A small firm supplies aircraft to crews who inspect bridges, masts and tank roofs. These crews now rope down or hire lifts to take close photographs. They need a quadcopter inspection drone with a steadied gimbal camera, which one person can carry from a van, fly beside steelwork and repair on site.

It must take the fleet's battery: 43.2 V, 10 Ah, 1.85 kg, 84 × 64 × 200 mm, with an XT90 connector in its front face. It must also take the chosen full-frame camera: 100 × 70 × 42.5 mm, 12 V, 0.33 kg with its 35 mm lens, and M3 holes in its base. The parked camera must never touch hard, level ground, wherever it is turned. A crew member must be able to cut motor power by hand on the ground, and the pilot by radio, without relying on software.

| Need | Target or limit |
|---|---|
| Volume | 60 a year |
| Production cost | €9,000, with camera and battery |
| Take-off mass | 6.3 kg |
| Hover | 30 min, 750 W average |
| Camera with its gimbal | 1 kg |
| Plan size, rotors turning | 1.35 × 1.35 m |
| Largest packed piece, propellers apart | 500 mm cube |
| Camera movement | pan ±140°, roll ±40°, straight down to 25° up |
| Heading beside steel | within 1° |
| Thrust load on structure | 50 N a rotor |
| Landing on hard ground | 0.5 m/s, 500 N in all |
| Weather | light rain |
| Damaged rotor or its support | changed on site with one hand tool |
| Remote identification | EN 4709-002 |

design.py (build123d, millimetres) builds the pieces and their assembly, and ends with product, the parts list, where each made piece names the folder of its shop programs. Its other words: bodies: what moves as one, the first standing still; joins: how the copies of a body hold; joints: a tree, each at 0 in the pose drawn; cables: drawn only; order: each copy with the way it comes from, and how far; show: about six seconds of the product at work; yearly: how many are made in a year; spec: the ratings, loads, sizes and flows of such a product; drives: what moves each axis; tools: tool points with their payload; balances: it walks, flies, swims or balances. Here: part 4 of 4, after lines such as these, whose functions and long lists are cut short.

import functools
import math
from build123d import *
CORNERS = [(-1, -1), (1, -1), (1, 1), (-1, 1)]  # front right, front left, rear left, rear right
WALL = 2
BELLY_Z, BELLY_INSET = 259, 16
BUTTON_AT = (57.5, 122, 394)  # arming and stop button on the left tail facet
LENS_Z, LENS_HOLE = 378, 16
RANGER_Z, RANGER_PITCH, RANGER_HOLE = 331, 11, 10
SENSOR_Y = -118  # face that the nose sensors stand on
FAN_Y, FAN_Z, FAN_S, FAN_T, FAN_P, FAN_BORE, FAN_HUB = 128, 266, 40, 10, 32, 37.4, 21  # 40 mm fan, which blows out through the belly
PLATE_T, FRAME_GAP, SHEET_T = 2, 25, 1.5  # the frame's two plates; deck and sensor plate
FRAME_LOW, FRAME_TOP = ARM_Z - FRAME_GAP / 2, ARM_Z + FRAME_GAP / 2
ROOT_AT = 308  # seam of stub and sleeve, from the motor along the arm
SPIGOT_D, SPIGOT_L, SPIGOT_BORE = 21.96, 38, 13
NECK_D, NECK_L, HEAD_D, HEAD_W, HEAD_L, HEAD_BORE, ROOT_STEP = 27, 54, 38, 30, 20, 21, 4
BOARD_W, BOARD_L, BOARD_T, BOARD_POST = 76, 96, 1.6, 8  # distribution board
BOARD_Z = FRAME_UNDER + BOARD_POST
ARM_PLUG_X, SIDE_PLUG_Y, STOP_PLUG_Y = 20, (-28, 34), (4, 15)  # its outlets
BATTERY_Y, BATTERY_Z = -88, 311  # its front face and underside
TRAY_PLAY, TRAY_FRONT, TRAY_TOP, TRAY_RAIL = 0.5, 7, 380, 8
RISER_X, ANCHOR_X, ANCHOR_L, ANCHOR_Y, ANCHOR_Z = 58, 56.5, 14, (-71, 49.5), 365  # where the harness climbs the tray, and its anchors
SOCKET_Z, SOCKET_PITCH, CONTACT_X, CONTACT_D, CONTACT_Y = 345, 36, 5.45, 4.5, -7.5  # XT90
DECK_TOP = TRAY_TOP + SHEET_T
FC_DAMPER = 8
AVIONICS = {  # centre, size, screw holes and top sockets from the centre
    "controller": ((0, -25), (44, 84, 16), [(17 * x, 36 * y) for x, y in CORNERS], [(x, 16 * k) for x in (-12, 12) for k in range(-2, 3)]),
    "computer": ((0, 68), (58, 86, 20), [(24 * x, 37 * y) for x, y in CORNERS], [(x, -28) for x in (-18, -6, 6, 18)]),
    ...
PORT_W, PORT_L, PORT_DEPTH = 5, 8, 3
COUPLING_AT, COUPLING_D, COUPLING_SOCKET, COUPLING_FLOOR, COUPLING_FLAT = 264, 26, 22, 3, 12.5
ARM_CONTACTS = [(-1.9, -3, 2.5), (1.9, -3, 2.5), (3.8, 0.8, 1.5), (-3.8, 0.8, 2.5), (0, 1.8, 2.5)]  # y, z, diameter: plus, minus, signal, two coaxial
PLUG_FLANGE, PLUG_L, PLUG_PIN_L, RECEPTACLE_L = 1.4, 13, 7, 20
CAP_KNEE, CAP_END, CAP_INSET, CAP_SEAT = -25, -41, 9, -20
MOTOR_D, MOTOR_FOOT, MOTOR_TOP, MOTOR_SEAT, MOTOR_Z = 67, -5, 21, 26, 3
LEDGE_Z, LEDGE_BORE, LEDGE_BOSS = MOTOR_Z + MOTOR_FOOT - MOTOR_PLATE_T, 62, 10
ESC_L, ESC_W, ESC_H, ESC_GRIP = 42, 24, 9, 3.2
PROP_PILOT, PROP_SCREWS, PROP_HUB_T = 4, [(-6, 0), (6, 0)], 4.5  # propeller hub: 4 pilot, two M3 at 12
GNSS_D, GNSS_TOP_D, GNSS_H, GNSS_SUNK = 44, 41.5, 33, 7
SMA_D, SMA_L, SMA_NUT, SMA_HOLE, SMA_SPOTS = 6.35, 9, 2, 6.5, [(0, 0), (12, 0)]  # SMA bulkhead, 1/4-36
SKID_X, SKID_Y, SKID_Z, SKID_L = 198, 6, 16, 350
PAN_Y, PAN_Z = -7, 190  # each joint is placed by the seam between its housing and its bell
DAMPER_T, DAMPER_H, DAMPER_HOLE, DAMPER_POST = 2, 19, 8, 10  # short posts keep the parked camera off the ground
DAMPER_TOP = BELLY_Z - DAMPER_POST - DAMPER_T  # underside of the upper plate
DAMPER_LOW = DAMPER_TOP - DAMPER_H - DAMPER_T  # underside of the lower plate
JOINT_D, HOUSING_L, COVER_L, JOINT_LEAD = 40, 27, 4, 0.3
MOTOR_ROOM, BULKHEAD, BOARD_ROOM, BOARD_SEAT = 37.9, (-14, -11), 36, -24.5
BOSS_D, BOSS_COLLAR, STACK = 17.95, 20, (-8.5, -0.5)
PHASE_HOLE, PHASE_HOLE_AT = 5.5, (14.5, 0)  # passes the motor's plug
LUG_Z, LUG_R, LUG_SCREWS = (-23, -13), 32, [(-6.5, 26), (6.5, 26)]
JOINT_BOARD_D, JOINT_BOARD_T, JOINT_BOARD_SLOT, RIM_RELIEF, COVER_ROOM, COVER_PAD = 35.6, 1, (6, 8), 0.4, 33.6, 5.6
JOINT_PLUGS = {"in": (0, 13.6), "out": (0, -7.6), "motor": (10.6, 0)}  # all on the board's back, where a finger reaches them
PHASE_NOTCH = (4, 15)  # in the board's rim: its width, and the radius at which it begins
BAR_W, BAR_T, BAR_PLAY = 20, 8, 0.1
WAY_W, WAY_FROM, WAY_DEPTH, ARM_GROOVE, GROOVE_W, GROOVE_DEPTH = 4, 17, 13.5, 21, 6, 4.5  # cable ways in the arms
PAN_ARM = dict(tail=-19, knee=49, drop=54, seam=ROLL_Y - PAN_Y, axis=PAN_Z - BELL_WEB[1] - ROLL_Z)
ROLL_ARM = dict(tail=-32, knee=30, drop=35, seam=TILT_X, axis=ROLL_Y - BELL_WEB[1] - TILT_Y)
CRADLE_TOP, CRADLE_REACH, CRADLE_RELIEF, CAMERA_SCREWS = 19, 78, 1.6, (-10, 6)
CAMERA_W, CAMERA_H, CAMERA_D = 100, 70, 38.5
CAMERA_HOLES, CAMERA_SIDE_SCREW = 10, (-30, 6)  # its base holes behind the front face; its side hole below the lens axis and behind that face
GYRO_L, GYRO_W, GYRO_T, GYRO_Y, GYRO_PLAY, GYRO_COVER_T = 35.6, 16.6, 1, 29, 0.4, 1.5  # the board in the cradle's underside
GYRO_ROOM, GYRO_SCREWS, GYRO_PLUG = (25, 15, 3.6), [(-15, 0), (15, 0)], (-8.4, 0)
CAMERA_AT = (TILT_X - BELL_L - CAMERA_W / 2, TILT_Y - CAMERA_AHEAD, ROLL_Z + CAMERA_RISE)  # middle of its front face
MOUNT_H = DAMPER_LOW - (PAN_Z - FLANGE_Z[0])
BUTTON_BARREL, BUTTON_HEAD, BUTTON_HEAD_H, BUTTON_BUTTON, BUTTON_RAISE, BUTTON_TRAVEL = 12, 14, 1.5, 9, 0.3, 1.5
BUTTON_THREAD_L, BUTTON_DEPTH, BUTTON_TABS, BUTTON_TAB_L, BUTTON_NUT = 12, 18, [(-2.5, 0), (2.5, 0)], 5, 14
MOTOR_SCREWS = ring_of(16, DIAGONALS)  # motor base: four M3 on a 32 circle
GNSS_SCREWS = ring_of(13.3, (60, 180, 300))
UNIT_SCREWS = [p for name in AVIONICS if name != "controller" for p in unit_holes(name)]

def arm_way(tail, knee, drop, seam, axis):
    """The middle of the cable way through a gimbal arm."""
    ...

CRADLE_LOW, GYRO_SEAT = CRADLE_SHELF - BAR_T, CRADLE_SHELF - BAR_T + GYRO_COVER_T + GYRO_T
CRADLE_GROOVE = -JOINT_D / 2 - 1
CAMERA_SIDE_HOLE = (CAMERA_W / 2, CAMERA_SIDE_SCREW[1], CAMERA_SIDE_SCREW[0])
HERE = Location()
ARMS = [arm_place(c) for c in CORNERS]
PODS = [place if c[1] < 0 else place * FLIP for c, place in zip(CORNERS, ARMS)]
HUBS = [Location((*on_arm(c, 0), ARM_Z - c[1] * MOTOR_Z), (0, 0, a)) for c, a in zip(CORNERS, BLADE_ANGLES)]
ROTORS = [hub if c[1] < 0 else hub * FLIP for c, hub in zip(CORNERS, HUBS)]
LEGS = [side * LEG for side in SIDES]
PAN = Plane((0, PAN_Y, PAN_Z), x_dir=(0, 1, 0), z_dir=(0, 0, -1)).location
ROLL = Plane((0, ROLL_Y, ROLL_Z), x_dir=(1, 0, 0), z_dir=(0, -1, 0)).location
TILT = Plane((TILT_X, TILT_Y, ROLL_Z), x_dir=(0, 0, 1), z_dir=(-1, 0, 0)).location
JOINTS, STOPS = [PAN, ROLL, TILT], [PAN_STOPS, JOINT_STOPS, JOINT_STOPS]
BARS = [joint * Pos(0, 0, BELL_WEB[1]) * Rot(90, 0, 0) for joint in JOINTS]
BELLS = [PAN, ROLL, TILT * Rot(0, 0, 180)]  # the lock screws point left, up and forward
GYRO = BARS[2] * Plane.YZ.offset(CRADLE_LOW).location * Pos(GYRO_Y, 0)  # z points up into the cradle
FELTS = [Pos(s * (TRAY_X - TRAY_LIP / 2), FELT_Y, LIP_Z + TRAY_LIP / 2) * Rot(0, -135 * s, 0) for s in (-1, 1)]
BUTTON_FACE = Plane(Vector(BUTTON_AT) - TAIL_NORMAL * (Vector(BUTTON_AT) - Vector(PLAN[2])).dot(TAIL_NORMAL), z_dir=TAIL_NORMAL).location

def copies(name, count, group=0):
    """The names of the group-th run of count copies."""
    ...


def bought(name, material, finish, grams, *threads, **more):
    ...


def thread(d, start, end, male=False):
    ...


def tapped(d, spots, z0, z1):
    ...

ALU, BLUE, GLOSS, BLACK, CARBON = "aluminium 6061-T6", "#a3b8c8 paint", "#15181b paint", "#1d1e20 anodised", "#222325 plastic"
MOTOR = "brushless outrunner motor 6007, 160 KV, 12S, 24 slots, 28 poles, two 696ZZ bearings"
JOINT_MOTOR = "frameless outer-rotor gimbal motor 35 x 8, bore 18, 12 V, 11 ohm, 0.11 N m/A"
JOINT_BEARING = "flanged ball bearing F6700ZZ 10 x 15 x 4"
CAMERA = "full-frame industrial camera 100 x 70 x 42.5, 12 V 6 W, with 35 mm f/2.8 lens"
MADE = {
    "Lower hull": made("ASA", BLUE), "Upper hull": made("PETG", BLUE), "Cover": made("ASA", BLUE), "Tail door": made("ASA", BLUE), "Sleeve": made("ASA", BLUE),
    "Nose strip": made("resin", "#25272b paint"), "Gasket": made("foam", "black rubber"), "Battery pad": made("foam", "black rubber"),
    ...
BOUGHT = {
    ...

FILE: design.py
    "Controller damper": bought("rubber buffer mount 8 x 8 M3, stud and tapped hole", "rubber", "black rubber", 1.3,
                                thread(3, (0, 0, 0), (0, 0, 4)), thread(3, (0, 0, FC_DAMPER), (0, 0, FC_DAMPER + 5), True)),
    "Arm tube": bought("carbon fibre tube 22 x 18, twill over lengthwise plies, 100 GPa, cut to 226 and notched", "carbon fibre epoxy", CARBON, 44),
    "Leg tube": bought("carbon fibre tube 22 x 20, twill, cut to 272 and notched", "carbon fibre epoxy", CARBON, 28),
    "Skid tube": bought("carbon fibre tube 22 x 20, twill, cut to 350, notched and drilled", "carbon fibre epoxy", CARBON, 36),
    "Speed controller": bought("brushless speed controller 12S, 40 A, coated, with thermal pad", "aluminium, circuit board", "#30343c plastic", 22),
    "Motor base": bought(MOTOR, "aluminium 7075", BLACK, 22, *tapped(3, MOTOR_SCREWS, MOTOR_FOOT, 0)),
    "Motor windings": bought(MOTOR, "copper on silicon steel", "copper", 82),
    "Motor outer ring": bought(MOTOR, "bearing steel", "steel", 2.7), "Motor inner ring": bought(MOTOR, "bearing steel", "steel", 1.2),
    "Motor bell": bought(MOTOR, "steel ring with neodymium magnets", "blackened steel", 44),
    "Motor cap": bought(MOTOR, "aluminium 7075, steel shaft", "aluminium", 24, *tapped(3, PROP_SCREWS, MOTOR_SEAT, MOTOR_SEAT - 6.5)),
    # Diagonal rotors turn the same way, as a quadcopter needs for yaw
    "Anticlockwise propeller": bought("carbon propeller 21 x 6.3 inch, anticlockwise", "carbon fibre epoxy", "#4a4c50 plastic", 42),
    "Clockwise propeller": bought("carbon propeller 21 x 6.3 inch, clockwise", "carbon fibre epoxy", "#4a4c50 plastic", 42),
    "Antenna jack": bought("SMA bulkhead jack, 50 ohm", "brass", "gold", 2.5, thread(SMA_D, (0, 0, 0), (0, 0, -SMA_L), True)),
    "Jack nut": bought("panel nut 1/4-36, 8 across flats, for SMA", "brass", "#2a2b2e nickel", 0.4, thread(SMA_D, (0, 0, 0), (0, 0, -SMA_NUT))),
    "Rod antenna": bought("dipole antenna 2.4 GHz, SMA, straight", "PC-ABS, brass", "black plastic", 9, thread(SMA_D, (0, 0, 0), (0, 0, -6))),
    "Elbow antenna": bought("dipole antenna 2.4 GHz, SMA swivel nut, right angle", "PC-ABS, brass", "black plastic", 9, thread(SMA_D, (0, 0, 0), (0, 0, -6))),
    "Satellite antenna": bought("helical multi-band satellite antenna 44 x 33, SMA", "PC-ABS radome", "#202125 plastic", 25, *tapped(2.5, [(x, y) for x, y in GNSS_SCREWS], 0, 5)),
    "Damper": bought("gimbal damper ball 18 x 19, silicone, for 8 mm holes", "silicone", "black rubber", 3),
    "Joint stator": bought(JOINT_MOTOR, "copper on silicon steel", "copper", 30), "Joint rotor": bought(JOINT_MOTOR, "steel ring with neodymium magnets", "nickel", 11),
    "Bearing outer ring": bought(JOINT_BEARING, "bearing steel", "steel", 1.3), "Bearing inner ring": bought(JOINT_BEARING, "bearing steel", "steel", 0.8),
    "Shim": bought("shim ring 10 x 12 x 1, steel", "steel", "steel", 0.26),
    "Encoder magnet": bought("ring magnet 13 x 9 x 2, magnetised across, neodymium", "neodymium magnet", "nickel", 1.04),
    "Camera": bought(CAMERA, "magnesium", "#232427 paint", 243, *tapped(3, [(x, CAMERA_HOLES) for x in CAMERA_SCREWS], -CAMERA_H / 2, 5.5 - CAMERA_H / 2),
                     thread(3, CAMERA_SIDE_HOLE, (CAMERA_W / 2 - 5.5, *CAMERA_SIDE_HOLE[1:]))),
    "Lens": bought(CAMERA, "aluminium, glass", "#1b1c1e paint", 82), "Lens glass": bought(CAMERA, "glass", "#43302f plastic", 3),
}

ROTOR_NAMES = ["front right rotor", "front left rotor", "rear left rotor", "rear right rotor"]
PROPELLER_COPIES = ["Anticlockwise propeller-1", "Clockwise propeller-1", "Anticlockwise propeller-2", "Clockwise propeller-2"]
CAPS = [*copies("Front cap", 2), *copies("Rear cap", 2)]
AXES = ["pan", "roll", "tilt"]
HOUSINGS, COVERS = ["Pan housing-1", *copies("Joint housing", 2)], ["Pan cover-1", *copies("Joint cover", 2)]
BAR_COPIES, LOCKS = ["Pan arm-1", "Roll arm-1", "Cradle-1"], ["Lock knob-1", *copies("Lock screw", 2)]
STOP_PINS = [["Stop pin-1"], ["Stop pin-2", "Stop pin-3"], ["Stop pin-4", "Stop pin-5"]]
PROPELLER_SCREWS = [copies(name, 2, k) for name in ("Propeller screw", "Rear propeller screw") for k in range(2)]
PROPELLER_SPACERS = [[], [], ["Propeller spacer-1"], ["Propeller spacer-2"]]


def turning_side(j):
    return [*(f"{name}-{j + 1}" for name in ("Joint bell", "Joint rotor", "Joint shaft", "Bearing spacer", "Shaft nut", "Encoder magnet", "Lock block")),
            *copies("Bearing inner ring", 2, j), *copies("Shim", 2, j), *copies("Bar screw", 4, j), *copies("Block screw", 2, j), BAR_COPIES[j], LOCKS[j]]


def fixed_side(j):
    return [HOUSINGS[j], COVERS[j], f"Joint stator-{j + 1}", f"Joint board-{j + 1}", *STOP_PINS[j],
            *copies("Bearing outer ring", 2, j), *copies("Joint cover screw", 3, j), *copies("Lug screw", 2, j - 1), f"Lug liner-{j}"]


def root_pins(k):
    """The upper two, then the lower two."""
    return copies("Root pin", 2, k) + copies("Root pin", 2, k + 4)


def held(names, by, how):
    return [[name, by, how] for name in names]


def joins():
    # Glue is epoxy on tubes and connector inserts, retaining compound on small pins, stators, rotors and magnets, silicone on liners and feet, and the adhesive back of pad and felts
    out = [*held(copies("Hull insert", 6) + copies("Cover insert", 6) + copies("Door insert", 2) + copies("Sensor insert", 4), "Upper hull-1", "press"),
           *held(copies("Strip insert", 2) + copies("Fan insert", 4), "Lower hull-1", "press"),
           *held(copies("Deck insert", 4) + copies("Socket insert", 2), "Battery tray-1", "press"), *held(copies("Battery felt", 2), "Battery tray-1", "glue"),
           *held(copies("Damper nut", 4) + copies("Board standoff", 4), "Lower plate-1", "press"), *held(copies("Tray nut", 4), "Upper plate-1", "press"),
           *held(copies("Damper", 4), "Upper damper plate-1", "snap"), *held(copies("Damper", 4), "Lower damper plate-1", "snap"),
           ["Belly grommet-1", "Lower hull-1", "snap"], *held(copies("Socket bush", 2), "Battery socket-1", "snap"),
           ["Battery pad-1", "Tail door-1", "glue"], ["Key pin-1", "Pan cover-1", "press"], ["Contact pads-1", "Pan cover-1", "glue"],
           *held(copies("Cable tie", 4), "Battery tray-1", "tie"), ["Keeper pin-1", "Damper-1", "press"], ["Keeper pin-2", "Damper-3", "press"],
           ["Pan arm lid-1", "Pan arm-1", "press"], ["Roll arm lid-1", "Roll arm-1", "press"]]
    for k in range(4):
        root, coupling, (key, socket_key, plug_key) = f"Root block-{k + 1}", f"Arm coupling-{k + 1}", copies("Arm pin", 3, k)
        out += [*held([f"Sleeve-{k + 1}", f"Pod-{k + 1}", coupling], f"Arm tube-{k + 1}", "glue"), *held(copies("Clamp insert", 2, k) + copies("Cap insert", 3, k), f"Pod-{k + 1}", "press"),
                *held(root_pins(k), root, "press"), *held([key, socket_key, f"Arm socket-{k + 1}"], root, "glue"), *held([plug_key, f"Arm plug-{k + 1}"], coupling, "glue"),
                *held(copies("Sleeve spacer", 2, k), f"Sleeve-{k + 1}", "glue"), *held(copies("Ledge sleeve", 4, k), f"Pod-{k + 1}", "glue")]
    for n in (1, 2):
        out += [*held([f"Leg socket-{n}", f"Tee-{n}"], f"Leg tube-{n}", "glue"), *held([f"Tee-{n}", *copies("Foot", 2, n - 1)], f"Skid tube-{n}", "glue"),
                [f"Leg pin-{n}", f"Leg socket-{n}", "press"], [f"Skid pin-{n}", f"Tee-{n}", "glue"], *held(copies("Shield nut", 2, n - 1), f"Antenna shield-{n}", "press"),
                [f"Lug liner-{n}", f"Joint housing-{n}", "glue"], [f"Keeper washer-{n}", f"Keeper pin-{n}", "press"], [f"Door screw retainer-{n}", f"Door screw-{n}", "press"]]
    for j in range(3):
        shaft, bell = f"Joint shaft-{j + 1}", f"Joint bell-{j + 1}"
        out += [*held(copies("Bearing outer ring", 2, j), HOUSINGS[j], "press"), *held([f"Joint stator-{j + 1}", *STOP_PINS[j]], HOUSINGS[j], "glue"),
                [f"Joint rotor-{j + 1}", bell, "glue"], [shaft, bell, "press"], [f"Encoder magnet-{j + 1}", shaft, "glue"]]
    return out

def way(frame, *direction):
    return [round(v, 5) for v in (frame * Pos(*direction)).position - frame.position]


def put(names, direction=None, travel=30, frame=HERE):
    names = [names] if isinstance(names, str) else names
    return {"put": names, **({"from": way(frame, *direction), "travel": travel} if direction else {})}


def group(name, *steps):
    return {"group": name, "steps": list(steps)}


ABOVE, BELOW, AHEAD, BEHIND = (0, 0, 1), (0, 0, -1), (0, -1, 0), (0, 1, 0)


def leg_steps(k):
    leg, n = LEGS[k], k + 1
    return [group(f"socket {n}", put(f"Leg socket-{n}"), put(f"Leg pin-{n}", (-1, 0, 0), 12, leg)),
            group(f"leg {n}", put(f"Tee-{n}"), put(f"Skid tube-{n}", AHEAD, SKID_L, leg), put(f"Skid pin-{n}", BELOW, 10, leg), put(f"Foot-{2 * k + 1}", AHEAD, 30, leg),
                  put(f"Foot-{2 * k + 2}", BEHIND, 30, leg), put(f"Leg tube-{n}", ABOVE, 40, leg), put(f"@socket {n}", ABOVE, 50, leg)),
            put(copies("Leg web", 2, 1 - k), ABOVE), put(f"@leg {n}", BELOW), put(copies("Leg screw", 4, k), BELOW)]


def root_steps(k):
    arm, n, pins = ARMS[k], k + 1, root_pins(k)
    return [group(f"root {n}", put(f"Root block-{n}"), put(pins[:2] + copies("Arm pin", 3, k)[:2], ABOVE, 12), put(pins[2:], BELOW, 12), put(f"Arm socket-{n}", (-1, 0, 0), 25, arm)),
            put(f"@root {n}", ABOVE), put(copies("Root bolt", 4, k + 4), BELOW, 12)]


def arm_steps(k):
    pod, n, cap = PODS[k], k + 1, CAPS[k]
    motor = [*(f"Motor {part}-{n}" for part in ("base", "windings", "bell", "cap")), *copies("Motor outer ring", 2, k), *copies("Motor inner ring", 2, k)]
    if k < 2:
        antennas = [put(copies("Antenna jack", 2, k), ABOVE, 35, pod), *(put(nut, BELOW, 10, pod) for nut in copies("Jack nut", 2, k)),
                    put(f"Elbow antenna-{n}", BELOW, 10, pod), put(f"Rod antenna-{n}", BELOW, 30, pod)]
    else:
        antennas = [group(f"shield {n}", put(f"Antenna shield-{n - 2}"), put(copies("Shield nut", 2, k - 2), ABOVE, 5, pod)), put(f"@shield {n}", ABOVE, 25, pod),
                    put(copies("Shield screw", 2, k - 2), BELOW, 20, pod), put(f"Antenna gasket-{n - 2}", BELOW, 12, pod), put(f"Satellite antenna-{n - 2}", BELOW, 20, pod),
                    put(copies("Antenna screw", 3, k - 2), ABOVE, 30, pod)]
    return [group(f"drive {n}", put(motor), put(f"Motor plate-{n}", BELOW, 10, pod), put(copies("Motor screw", 4, k), BELOW, 15, pod),
                  put(f"Speed controller-{n}", BELOW, 10, pod), put(copies("Speed controller screw", 2, k), BELOW, 15, pod)),
            group(f"cap {n}", put(cap), *antennas),
            group(f"coupling {n}", put(f"Arm coupling-{n}"), put(f"Arm pin-{3 * n}", ABOVE, 10), put(f"Arm plug-{n}", (1, 0, 0), 60, pod)),
            group(f"arm {n}", put(f"Pod-{n}"), put(copies("Clamp insert", 2, k), ABOVE, 15, pod), put(copies("Cap insert", 3, k), BELOW, 10, pod),
                  put(f"Arm tube-{n}", (1, 0, 0), 30, pod), put(copies("Clamp screw", 2, k), BELOW, 25, pod), put(f"Sleeve-{n}", (1, 0, 0), 30, pod),
                  put(f"@coupling {n}", (1, 0, 0), 85, pod), put(copies("Sleeve spacer", 2, k), ABOVE, 8), put(copies("Ledge sleeve", 4, k), BELOW, 15, pod),
                  put(f"@drive {n}", ABOVE, 40, pod), put(copies("Ledge screw", 4, k), BELOW, 15, pod), put(f"@cap {n}", BELOW, 15, pod), put(copies("Cap screw", 3, k), BELOW, 35, pod)),
            put(f"@arm {n}", (-1, 0, 0), 50, pod), put(copies("Sleeve screw", 2, k), ABOVE, 15)]


def joint_steps(j):
    """It stays open at the back until its harness has been drawn through."""
    at, n = JOINTS[j], j + 1
    front, rear = ([f"Bearing outer ring-{2 * j + k}", f"Bearing inner ring-{2 * j + k}"] for k in (1, 2))
    return [group(f"{AXES[j]} bell", put(f"Joint bell-{n}"), put(f"Joint shaft-{n}", ABOVE, 45, at), put(f"Joint rotor-{n}", BELOW, 35, at), put(f"Shim-{2 * j + 1}", BELOW, 30, at)),
            group(f"{AXES[j]} joint", put(HOUSINGS[j]), *([put(f"Lug liner-{j}", BEHIND, 18, at)] if j else []),
                  put(STOP_PINS[j], ABOVE, 20, at), put(front, ABOVE, 10, at), put(f"Joint stator-{n}", ABOVE, 15, at), put(f"@{AXES[j]} bell", ABOVE, 30, at),
                  *(put(names, BELOW, 25, at) for names in (f"Bearing spacer-{n}", rear, f"Shim-{2 * j + 2}", f"Shaft nut-{n}", f"Encoder magnet-{n}")))]


def closing_steps(j):
    """The board is seated, its three plugs are pushed on from behind, and the cover shuts them in."""
    at = JOINTS[j]
    return [put(f"Joint board-{j + 1}", BELOW, 10, at), put(COVERS[j] if j else "@pan cover", BELOW, 10, at), put(copies("Joint cover screw", 3, j), BELOW, 15, at)]


def bar_steps(j):
    return [put(f"Lock block-{j + 1}", BEHIND, 8, BELLS[j]), put(copies("Block screw", 2, j), BEHIND, 14, BELLS[j]),
            put(BAR_COPIES[j], ABOVE, 12, JOINTS[j]), put(copies("Bar screw", 4, j), ABOVE, 15, JOINTS[j]), put(LOCKS[j], BEHIND, 20, BELLS[j])]


def order():
    return [
        group("top plate", put("Upper plate-1"), put(copies("Tray nut", 4), BELOW, 5)),
        put("Lower plate-1"), put(copies("Damper nut", 4), ABOVE, 5), put(copies("Board standoff", 4), BELOW, 12), put("Power board-1", ABOVE), put(copies("Board screw", 4), ABOVE),
        *(step for k in range(4) for step in root_steps(k)), put(copies("Leg web", 2, 2), ABOVE), put(copies("Frame screw", 4, 3), BELOW, 12),
        group("belly", put("Lower hull-1"), put(copies("Strip insert", 2), BELOW, 8), put("Belly grommet-1", BELOW, 8), put(copies("Fan insert", 4), ABOVE),
              put(["Fan frame-1", "Fan rotor-1"], ABOVE), put(copies("Fan screw", 4), ABOVE)),
        put("@belly", BELOW, 40), *leg_steps(0), *leg_steps(1),
        group("isolator", group("mount", put("Gimbal mount-1"), put("Friction ring-1", BELOW, 10)),
              put("Lower damper plate-1"), put("@mount", BELOW, 15), put(copies("Mount screw", 4), ABOVE, 10), put("Contact pins-1", ABOVE, 10), put(copies("Contact screw", 2), ABOVE, 12),
              put(copies("Damper", 4), ABOVE, 8), put("Upper damper plate-1", ABOVE, 8), put(copies("Keeper pin", 2), ABOVE, 35), put(copies("Keeper washer", 2), BELOW, 5)),
        put(copies("Damper spacer", 4), BELOW, 10), put("@isolator", BELOW), put(copies("Damper screw", 4), BELOW, 55),
        # The frame is still open from above: every plug of the power board is pushed home now, and the risers are led out
        put("@top plate", ABOVE), put(copies("Root bolt", 16), ABOVE, 12), put(copies("Frame screw", 12), ABOVE, 12),
        group("battery socket", put(["Battery socket-1", *copies("Socket contact", 2)]), put(copies("Socket bush", 2) + copies("Socket eyelet", 2), AHEAD, 8)),
        group("tray", put("Battery tray-1"), put(copies("Deck insert", 4), ABOVE, 8), put(copies("Socket insert", 2), AHEAD, 8),
              *(put(f"Battery felt-{k + 1}", ABOVE, 10, felt) for k, felt in enumerate(FELTS))),
        put("@tray", ABOVE), put(copies("Tray screw", 4), ABOVE, 80), put("@battery socket", AHEAD, 30), put(copies("Socket screw", 2), AHEAD, 20),
        group("avionics", put("Flight controller-1"), put(copies("Controller damper", 4), BELOW, 8), put("Deck-1", BELOW, 10), put(copies("Controller screw", 4), BELOW, 10),
              put(["Computer-1", "Data radio-1", "Satellite receiver-1", "Identification beacon-1"], ABOVE), put(copies("Unit screw", len(UNIT_SCREWS)), BELOW, 10)),
        put("@avionics", ABOVE), put(copies("Deck screw", 4), ABOVE), {"put": copies("Cable tie", 4), "in_place": "tied"},  # once the risers are plugged in from above
        group("sensors", put("Sensor plate-1"), put(["Pilot camera-1", "Pilot glass-1"], AHEAD, 10), put(["Range finder-1", *copies("Range finder glass", 2)], AHEAD, 10), put(copies("Sensor screw", 4), BEHIND, 10)),
        group("upper hull", put("Upper hull-1"), put(copies("Hull insert", 6), BELOW, 8), put(copies("Cover insert", 6), ABOVE, 8), put(copies("Door insert", 2), BEHIND, 10),
              put(copies("Sensor insert", 4), BEHIND, 10), put("@sensors", BEHIND, 35), put(copies("Sensor plate screw", 4), BEHIND, 10),
              put(["Button body-1", "Arming button-1"], ABOVE, 25, BUTTON_FACE), put("Button nut-1", BELOW, 23, BUTTON_FACE)),
        put("@upper hull", ABOVE, 125), put(copies("Hull screw", 6), BELOW, 40),
        *arm_steps(0), *arm_steps(1), *arm_steps(2), *arm_steps(3),
        put("Gasket-1", ABOVE, 10), put("Cover-1", ABOVE, 15), put(copies("Cover screw", 6), ABOVE, 40),
        put("Nose strip-1", AHEAD, 150), put(copies("Strip screw", 2), BELOW, 10),
        *joint_steps(0), *joint_steps(1), *joint_steps(2),
        group("pan cover", put("Pan cover-1"), put(["Key pin-1", "Contact pads-1"], ABOVE, 15)),
        # Each length of harness is threaded with its plugs on, through shaft, arm and lug, before the joints at its ends are closed
        group("gimbal", put("@pan joint"), put("Lock ring-1", BELOW, 55), *bar_steps(0), put("@roll joint", BELOW, 15), put(copies("Lug screw", 2), ABOVE, 15, ROLL),
              *bar_steps(1), put("@tilt joint", AHEAD, 15), put(copies("Lug screw", 2, 1), ABOVE, 15, TILT), *bar_steps(2),
              put("Gyro board-1", BELOW, 8), put("Gyro cover-1", BELOW, 8), put(copies("Gyro screw", 2), BELOW, 10),
              *closing_steps(0), *closing_steps(1), *closing_steps(2), put("Pan arm lid-1", ABOVE, 5, BARS[0]), put("Roll arm lid-1", ABOVE, 5, BARS[1])),
        put("@gimbal", BELOW, 20),
        put(["Camera-1", "Lens-1", "Lens glass-1"], AHEAD, 50), put(copies("Camera screw", 2), BELOW, 15), put("Camera side screw-1", (1, 0, 0), 15),
        put("Battery-1", BEHIND, 270),
        group("door", put("Tail door-1"), put("Battery pad-1", AHEAD, 12), put(copies("Door screw", 2), BEHIND, 12), put(copies("Door screw retainer", 2), AHEAD, 8)), put("@door", BEHIND, 70),
        *(put(spacer, BELOW, 10) for spacer in PROPELLER_SPACERS if spacer),
        *(step for k in range(4) for step in (put(PROPELLER_COPIES[k], ABOVE, 12, ROTORS[k]), put(f"Propeller plate-{k + 1}", ABOVE, 8, ROTORS[k]), put(PROPELLER_SCREWS[k], ABOVE, 20, ROTORS[k]))),
    ]


def seen_from(frame, *points):
    return [(frame * Pos(*p)).position for p in points]


def lead(d, finish, points, bodies=("frame",), changes=()):
    """A cable along points, its corners rounded to three diameters and more; at each point number in changes it passes to the next body."""
    points, through = [Vector(p) for p in points], []
    ways = [(b - a).normalized() for a, b in zip(points, points[1:])]
    marks = [(0, points[0], ways[0])]
    for k in range(1, len(ways)):
        reach = 3.05 * d * math.tan(math.radians(ways[k - 1].get_angle(ways[k])) / 2)
        room = min((points[k] - points[k - 1]).length, (points[k + 1] - points[k]).length) / 2
        reach = max(reach, min(d, room))
        marks += [(k, points[k] - ways[k - 1] * reach, ways[k - 1]), (k, points[k] + ways[k] * reach, ways[k])]
    for k, at, heading in [*marks, (len(ways), points[-1], ways[-1])]:
        if not through or (at - Vector(through[-1][1])).dot(heading) > 0.3:
            through.append([bodies[sum(k >= change for change in changes)], [round(v, 2) for v in at], [round(v, 4) for v in heading]])
    return {"d": d, "finish": finish, "through": through}


RED, BLACK_WIRE, SIGNAL, COAX = "red rubber", "black rubber", "white plastic", "#b9854a plastic"
BOARD_TOP, LOFT_Z, ESC_Z = BOARD_Z + BOARD_T, 413, LEDGE_Z - ESC_H / 2
PLUG_Y, SIDE_PLUG_X = BOARD_L / 2 - 2, BOARD_W / 2 - 2


def port(name, k, z):
    """From height z down into a socket on top of a unit."""
    (x, y), (*_, h), _, ports = AVIONICS[name]
    floor = DECK_TOP + h + FC_DAMPER * (name == "controller") - PORT_DEPTH
    return [(x + ports[k][0], y + ports[k][1], height) for height in (z, floor)]


def arm_cables(k):
    """Each lead parts at the arm's plug: one length lies in the arm, the other in the fuselage."""
    (sx, sy), arm, pod = CORNERS[k], ARMS[k], PODS[k]
    up, end, out = -sy, ROOT_AT + NECK_L + HEAD_L, []  # the rear pods hang, so their y and z are turned round

    def through(d, finish, contact, in_pod, low, beyond, onward):
        y, z, _ = ARM_CONTACTS[contact]
        outer = seen_from(pod, *in_pod, (35.5, y * up, low), (60, y * up, low)) + seen_from(arm, (120, y, z), (COUPLING_AT + COUPLING_FLOOR - PLUG_L, y, z))
        out.extend([lead(d, finish, outer), lead(d, finish, [*seen_from(arm, (ROOT_AT - SPIGOT_L + RECEPTACLE_L, y, z), (end + beyond, y, z)), *onward])])
    for contact, finish in enumerate((RED, BLACK_WIRE)):  # 16 AWG supply
        y = ARM_CONTACTS[contact][0] * up
        x = sx * ARM_PLUG_X + math.copysign(2.5, y)
        through(2.6, finish, contact, [(ESC_L / 2, y, ESC_Z), (27, y, ESC_Z)], -6, 9, [(x, sy * (BOARD_L / 2 + (20 if sy < 0 else 9)), BOARD_TOP + 2), (x, sy * PLUG_Y, BOARD_TOP + 1.3)])
    for y in (-6.8 * up, -5 * up, 5 * up):  # motor phases
        out.append(lead(1.6, BLACK_WIRE, seen_from(pod, (26.5, y, MOTOR_Z + 1.5), (26.5, y, ESC_Z), (ESC_L / 2, y, ESC_Z))))
    cross, mid = -66 if sy < 0 else 48, FRAME_TOP - 6
    riser = [(sx * (24 if sy < 0 else 38), cross, mid), (sx * RISER_X, cross, mid), (sx * RISER_X, cross, LOFT_Z)]
    through(1.6, SIGNAL, 2, [(ESC_L / 2, 6.5 * up, ESC_Z), (26, 6.5 * up, ESC_Z)], -5, 7, [*riser, *port("controller", 5 * (sx > 0) + 4 * (sy > 0), LOFT_Z)])
    for i, (x, _) in enumerate(SMA_SPOTS if sy < 0 else SMA_SPOTS[:1]):  # radio in front, satellites behind
        lane, side, high = cross + (-3 - 2.5 * (2 * k + i) if sy < 0 else 2.5 * (k - 1)), -sy, FRAME_TOP - 3.5
        jack, socket = (CAP_END + WALL + 6, port("radio", 3 - 2 * k - i, LOFT_Z - 11)) if sy < 0 else (CAP_END + GNSS_SUNK + 7, port("receiver", 3 - k, LOFT_Z - 11))
        through(1.8, COAX, 3 + i, [(x, 0, jack), (x, 0, -19.5), (24, ARM_CONTACTS[3 + i][0] * up, -19.5)], -4.5, 10,
                [(sx * (18 if sy < 0 else 32), lane, high), (side * RISER_X, lane, high), (side * RISER_X, lane, socket[0][2]), *socket])
    return out


def pair(d, points, *bodies):
    """Plus and minus side by side."""
    return [lead(d, finish, [Vector(p) + Vector(side, side, side) * 0.38 * d for p in points], *bodies) for side, finish in ((1, RED), (-1, BLACK_WIRE))]


JOINT_LEADS = [(0.9, RED, -2), (0.9, BLACK_WIRE, -1.1), (1, SIGNAL, 0)]  # diameter, colour, place across the way: plus, minus, and CAN as one twisted pair
CAMERA_LEADS = [(1.1, BLACK_WIRE, 1.1), (0.8, COAX, 2.1)]  # the camera's supply pair, and its video


def gimbal_cables():
    """The leads twist along the hollow shafts. The contact pads feed the pan board, the roll board and the camera apart."""
    bodies, lug, pads, out = ["frame", *AXES], sum(LUG_Z) / 2, 1.2 - HOUSING_L - COVER_L, []
    back, slot, mouth = BOARD_SEAT - JOINT_BOARD_T - 1.2, JOINT_BOARD_SLOT[1] + 0.6, JOINT_PLUGS["in"][1] - 1.5

    def link(j, aside, turn_at):
        """From joint j's shaft to the back of the next joint, or to the end of the cradle's groove."""
        arm, deep = (PAN_ARM, ROLL_ARM, None)[j], GROOVE_DEPTH / 2
        run = [(WAY_FROM - 3, deep), (ARM_GROOVE, BAR_T / 2), *arm_way(**arm)[1:4]] if arm else [(CRADLE_GROOVE, deep)]
        onward = seen_from(JOINTS[j + 1], (0, slot, lug), (0, slot, turn_at)) if arm else []
        return [p + Vector(way(BARS[j], 0, 0, aside)) for p in (*seen_from(BARS[j], *[(x, y, 0) for x, y in ((0, deep), *run)]), *onward)]
    for d, finish, aside in JOINT_LEADS:
        out.append(lead(d, finish, seen_from(PAN, (aside, 4.5, pads), (aside, 4.5, back), (aside, mouth, back))))
        for j, joint in enumerate(JOINTS):
            start = seen_from(joint, *([(-aside, JOINT_PLUGS["out"][1] + 1.5, back), (0, -aside, back - 0.6)] if j else [(0, -aside, pads)]))
            points = link(j, aside, back)
            plug = [points[-1] + Vector(way(JOINTS[j + 1], 0, mouth - slot, 0))] if j < 2 else []
            out.append(lead(d, finish, [*start, *points, *plug], bodies[j:j + 2], [len(start)]))
    for d, finish, aside in CAMERA_LEADS:
        points, changes = [], []
        for j, joint in enumerate(JOINTS):
            points += seen_from(joint, (0, -aside, back - 2 if j else pads))
            changes.append(len(points))
            points += link(j, aside, back - 2)
        out.append(lead(d, finish, points, bodies, changes))
    for j, joint in enumerate(JOINTS):  # motor phases
        run = [(PHASE_HOLE_AT[0] - 0.5, STACK[0] - 1.7), (PHASE_HOLE_AT[0] - 0.5, BULKHEAD[0]), (PHASE_NOTCH[1] + 1.2, lug - 3), (PHASE_NOTCH[1] + 1.2, back), (JOINT_PLUGS["motor"][0] + 1.5, back)]
        out += [lead(0.8, BLACK_WIRE, seen_from(joint, *[(x, y, z) for x, z in run]), bodies[j:j + 1]) for y in (-0.9, 0, 0.9)]

    def loop(lane, behind):  # sleeved, under the tilt motor
        high, low = CRADLE_GROOVE + lane, CRADLE_LOW - lane
        return seen_from(BARS[2], (high, GROOVE_DEPTH / 2, 0), (high, GROOVE_DEPTH / 2, -behind), (high, -14 - lane, -behind), (low, -14 - lane, -behind))
    x, y, z = CAMERA_AT
    camera, gyro = loop(1, 19), loop(-1.4, 17)
    notch, plug = seen_from(GYRO, *[(GYRO_PLUG[0], v, GYRO_COVER_T + GYRO_T + 1.2) for v in (-17, -2)])
    return [*out, lead(2.2, BLACK_WIRE, [*camera, (x + 30, camera[-1].Y, camera[-1].Z), (x + 30, y + CAMERA_D + 9, camera[-1].Z), (x + 30, y + CAMERA_D + 9, z - 16), (x + 30, y + CAMERA_D - 3, z - 16)], ["tilt"]),
            lead(1.8, BLACK_WIRE, [*gyro, notch, plug], ["tilt"])]


def fuselage_cables():
    low, mid, nose = BOARD_TOP + 1.6, FRAME_TOP - 9, SENSOR_Y + SHEET_T
    belly, cup, (front, rear) = BELLY_Z + 10, BATTERY_Y - TRAY_FRONT + CONTACT_Y, SIDE_PLUG_Y

    def to_gimbal(x):  # with a bow, as the dampers give
        return [(x, PAN_Y, belly), (x, PAN_Y, BELLY_Z - 4), (x, PAN_Y + 7, DAMPER_TOP), (x, PAN_Y, DAMPER_TOP - 8), (x, PAN_Y, DAMPER_LOW + DAMPER_T + 3)]

    def from_board(side, y, lane, z):
        return [(side * SIDE_PLUG_X, y, low), (side * 45, y, low), (side * RISER_X, lane, low + 4), (side * RISER_X, lane, z)]

    def to_stop(k, lane, z):
        x = 41 + 2 * k
        return [(RISER_X, lane, z), (RISER_X, lane, mid), (x, 38, mid), (x, STOP_PLUG_Y[1 - k] + 2, mid), (SIDE_PLUG_X, STOP_PLUG_Y[1 - k], low + 1)]

    def between(a, b, z):
        return lead(1.6, SIGNAL, [*port(*a, z)[::-1], *port(*b, z)])
    return [
        *(lead(4, finish, [(s * CONTACT_X, cup, SOCKET_Z - 9), (s * CONTACT_X, cup, low + 4), (s * CONTACT_X, -BOARD_L / 2 - 10, low + 4)])
          for s, finish in ((-1, RED), (1, BLACK_WIRE))),  # 12 AWG from the battery, straight for the length of its plug
        lead(2.4, SIGNAL, [*from_board(-1, front, -40, LOFT_Z), *port("controller", 1, LOFT_Z)]),  # 5 V, current and voltage to the flight controller
        *pair(1.5, [*from_board(1, front, -40, LOFT_Z - 7), *port("radio", 4, LOFT_Z - 7)]),  # 12 V to the radio
        *pair(1.5, [*from_board(1, rear, 44.5, LOFT_Z - 4), *port("computer", 3, LOFT_Z - 4)]),  # 12 V to the computer
        *pair(1.2, [(-SIDE_PLUG_X, rear, low), (-43, rear, low), (-43, 50, low - 4), (-12, 80, low - 4), (-12, 86, FAN_Z + 5), (-12, FAN_Y - FAN_S / 2, FAN_Z + 5)]),  # 12 V to the fan
        lead(2.6, BLACK_WIRE, [(0, PLUG_Y - 7, low + 2), (0, 68, low + 2), (0, 68, belly), *to_gimbal(1.4)]),  # 12 V to the gimbal, two cores of 20 AWG
        lead(1.8, SIGNAL, [*port("computer", 0, LOFT_Z - 4)[::-1], (-RISER_X, 55.3, LOFT_Z - 4), (-RISER_X, 55.3, mid), (-6, 58, mid), (-6, 58, belly), *to_gimbal(-1.4)]),  # CAN and video of the gimbal
        lead(1.6, SIGNAL, [(6, SENSOR_Y - 6, LENS_Z - 9.5), (6, SENSOR_Y - 6, LENS_Z - 20), (6, nose + 9, LENS_Z - 20), (6, nose + 9, LOFT_Z + 6), *port("computer", 1, LOFT_Z + 6)]),  # pilot camera
        lead(1.6, SIGNAL, [(-6, SENSOR_Y - 6, RANGER_Z + 15), (-6, SENSOR_Y - 6, LENS_Z - 22), (-6, nose + 9, LENS_Z - 22), (-6, nose + 9, LOFT_Z + 3), *port("controller", 3, LOFT_Z + 3)]),  # range finder
        between(("beacon", 0), ("controller", 6), LOFT_Z + 3), between(("receiver", 2), ("controller", 2), LOFT_Z), between(("radio", 5), ("controller", 7), LOFT_Z),
        between(("controller", 8), ("computer", 2), LOFT_Z + 3),
        lead(1.6, SIGNAL, [*port("radio", 6, LOFT_Z - 11)[::-1], *to_stop(0, 51, LOFT_Z - 11)]),  # the radio's cut-off contact
        lead(1.6, SIGNAL, [*seen_from(BUTTON_FACE, (0, 0, -BUTTON_DEPTH), (0, 0, -BUTTON_DEPTH - 9)), (40, 85, BUTTON_AT[2]), *to_stop(1, 54.5, BUTTON_AT[2])]),  # arming button
    ]


product = {
    "name": "Inspection quadcopter with gimbal camera",
    "yearly": 60,
    "pieces": {**{name: {"folder": name.lower().replace(" ", "_"), **piece} for name, piece in MADE.items()}, **BOUGHT},
    "bodies": {
        "frame": ["Lower plate-1"],  # with the fan's rotor and all that hangs on dampers
        **{name: [f"Motor bell-{k + 1}", f"Motor cap-{k + 1}", *copies("Motor inner ring", 2, k), PROPELLER_COPIES[k], f"Propeller plate-{k + 1}", *PROPELLER_SCREWS[k], *PROPELLER_SPACERS[k]]
           for k, name in enumerate(ROTOR_NAMES)},
        "pan": [*turning_side(0), "Pan arm lid-1", *fixed_side(1)],
        "roll": [*turning_side(1), "Roll arm lid-1", *fixed_side(2)],
        "tilt": [*turning_side(2), "Camera-1", "Lens-1", "Lens glass-1", *copies("Camera screw", 2), "Camera side screw-1", "Gyro board-1", "Gyro cover-1", *copies("Gyro screw", 2)],
        "arming button": ["Arming button-1"],
    },
    "joins": joins(),
    "joints": [
        *({"name": name, "type": "hinge", "on": "frame", "moves": name, "at": list(hub.position), "axis": [0, 0, 1]} for name, hub in zip(ROTOR_NAMES, HUBS)),
        # The controller's limits; the stop pins lie beyond them
        {"name": "pan", "type": "hinge", "on": "frame", "moves": "pan", "at": list(PAN.position), "axis": [0, 0, 1], "range": [-160, 160]},
        {"name": "roll", "type": "hinge", "on": "pan", "moves": "roll", "at": list(ROLL.position), "axis": [0, 1, 0], "range": [-45, 45]},
        {"name": "tilt", "type": "hinge", "on": "roll", "moves": "tilt", "at": list(TILT.position), "axis": [1, 0, 0], "range": [-30, 90]},
        {"name": "arming button", "type": "slide", "on": "frame", "moves": "arming button", "at": list(BUTTON_FACE.position), "axis": way(BUTTON_FACE, *BELOW), "range": [0, BUTTON_TRAVEL]},
    ],
    "drives": [
        # 160 rpm a volt gives 0.06 N m an ampere: 13 A rated, 24 A peak; hover takes 2900 rpm, and 4800 rpm lifts 48 N
        *({"joint": name, "by": [f"Motor windings-{k + 1}", f"Motor bell-{k + 1}"], "rated": 0.8, "peak": 1.4, "speed": 28800} for k, name in enumerate(ROTOR_NAMES)),
        # 12 V drives 1.1 A through 11 ohm, which gives 0.12 N m; 0.06 N m heats the housing with 3.3 W
        *({"joint": name, "by": [f"Joint stator-{j + 1}", f"Joint rotor-{j + 1}"], "rated": 0.06, "peak": 0.12, "speed": (180, 100, 180)[j]} for j, name in enumerate(AXES)),
    ],
    "tools": [{"on": "Gimbal mount-1", "at": [0, PAN_Y, DAMPER_LOW - MOUNT_H], "payload_kg": 1}],  # the gimbal with its camera, as drawn
    "balances": True,
    # Rails
    #   43.2 V (50.4 full), 17 A in hover, 77 A peak: battery with its fuse > socket > 12 AWG > power board J1 > shunt > a switch for each of J2 to J5 > 16 AWG > arm socket and plug
    #       > speed controller > three phases > motor
    #   12 V, 4 A, for the gimbal alone (3 x 1.1 A at peak, camera 0.5 A, boards 0.2 A): U1 > fuse F1 > J7 > contact pins and pads, which feed three leads:
    #       the pan board (1.1 A); the roll board, and from it the tilt and gyro boards (2.3 A on 2.5 A plugs); the camera
    #   12 V, 1.5 A: U2 > J8 computer, J9 radio, J10 fan
    #   5 V, 1.5 A: U4 > J6 > flight controller, which feeds satellite receiver, beacon and range finder; the computer feeds the pilot camera
    # Signals
    #   each speed controller: a shielded lead to the flight controller; each gimbal motor and encoder: its own joint board
    #   gimbal: the gyro board on the cradle closes the three loops over CAN, a twisted pair with 120 ohm at the computer and at the gyro board
    #   camera: coaxial cable through the hollow shafts and the contact block to the computer
    #   four rod antennas: coaxial cable to the radio; two satellite antennas: coaxial cable to the receiver
    #   stop: the arming button (J11, latched in) or the radio's cut-off contact (J12) opens the four switches on the power board, with no software between.
    #       Both close to stop, so that a broken lead doesn't drop the aircraft. The pilot starts and stops the rotors by radio; the button locks them out while they stand.
    "cables": [*(cable for k in range(4) for cable in arm_cables(k)), *fuselage_cables(), *gimbal_cables()],
    "order": order(),
    "show": [{"move": {**{name: (-1) ** k * turns * 360 for k, name in enumerate(ROTOR_NAMES)}, **gimbal}, "seconds": 1.5, "steady": True} for turns, gimbal in (
        (3, {"tilt": 90}), (6, {"pan": 80, "tilt": 35}), (9, {"pan": -80, "roll": 25}), (12, {"pan": 0, "roll": -20, "tilt": -15}), (15, {"roll": 0, "tilt": 0}))],
    "spec": {"grams": 6300, "volts": 43.2, "watts": 750, "run_hours": 0.5,
             "loads": [{"on": f"Motor plate-{k + 1}", "newtons": 50, "way": [0, 0, 1], "at": list(HUBS[k].position)} for k in (1, 2)]
             + [{"on": f"Tee-{k + 1}", "newtons": 250, "way": [0, 0, 1], "at": list(leg.position)} for k, leg in enumerate(LEGS)]},  # full thrust, and a landing at 0.5 m/s
}
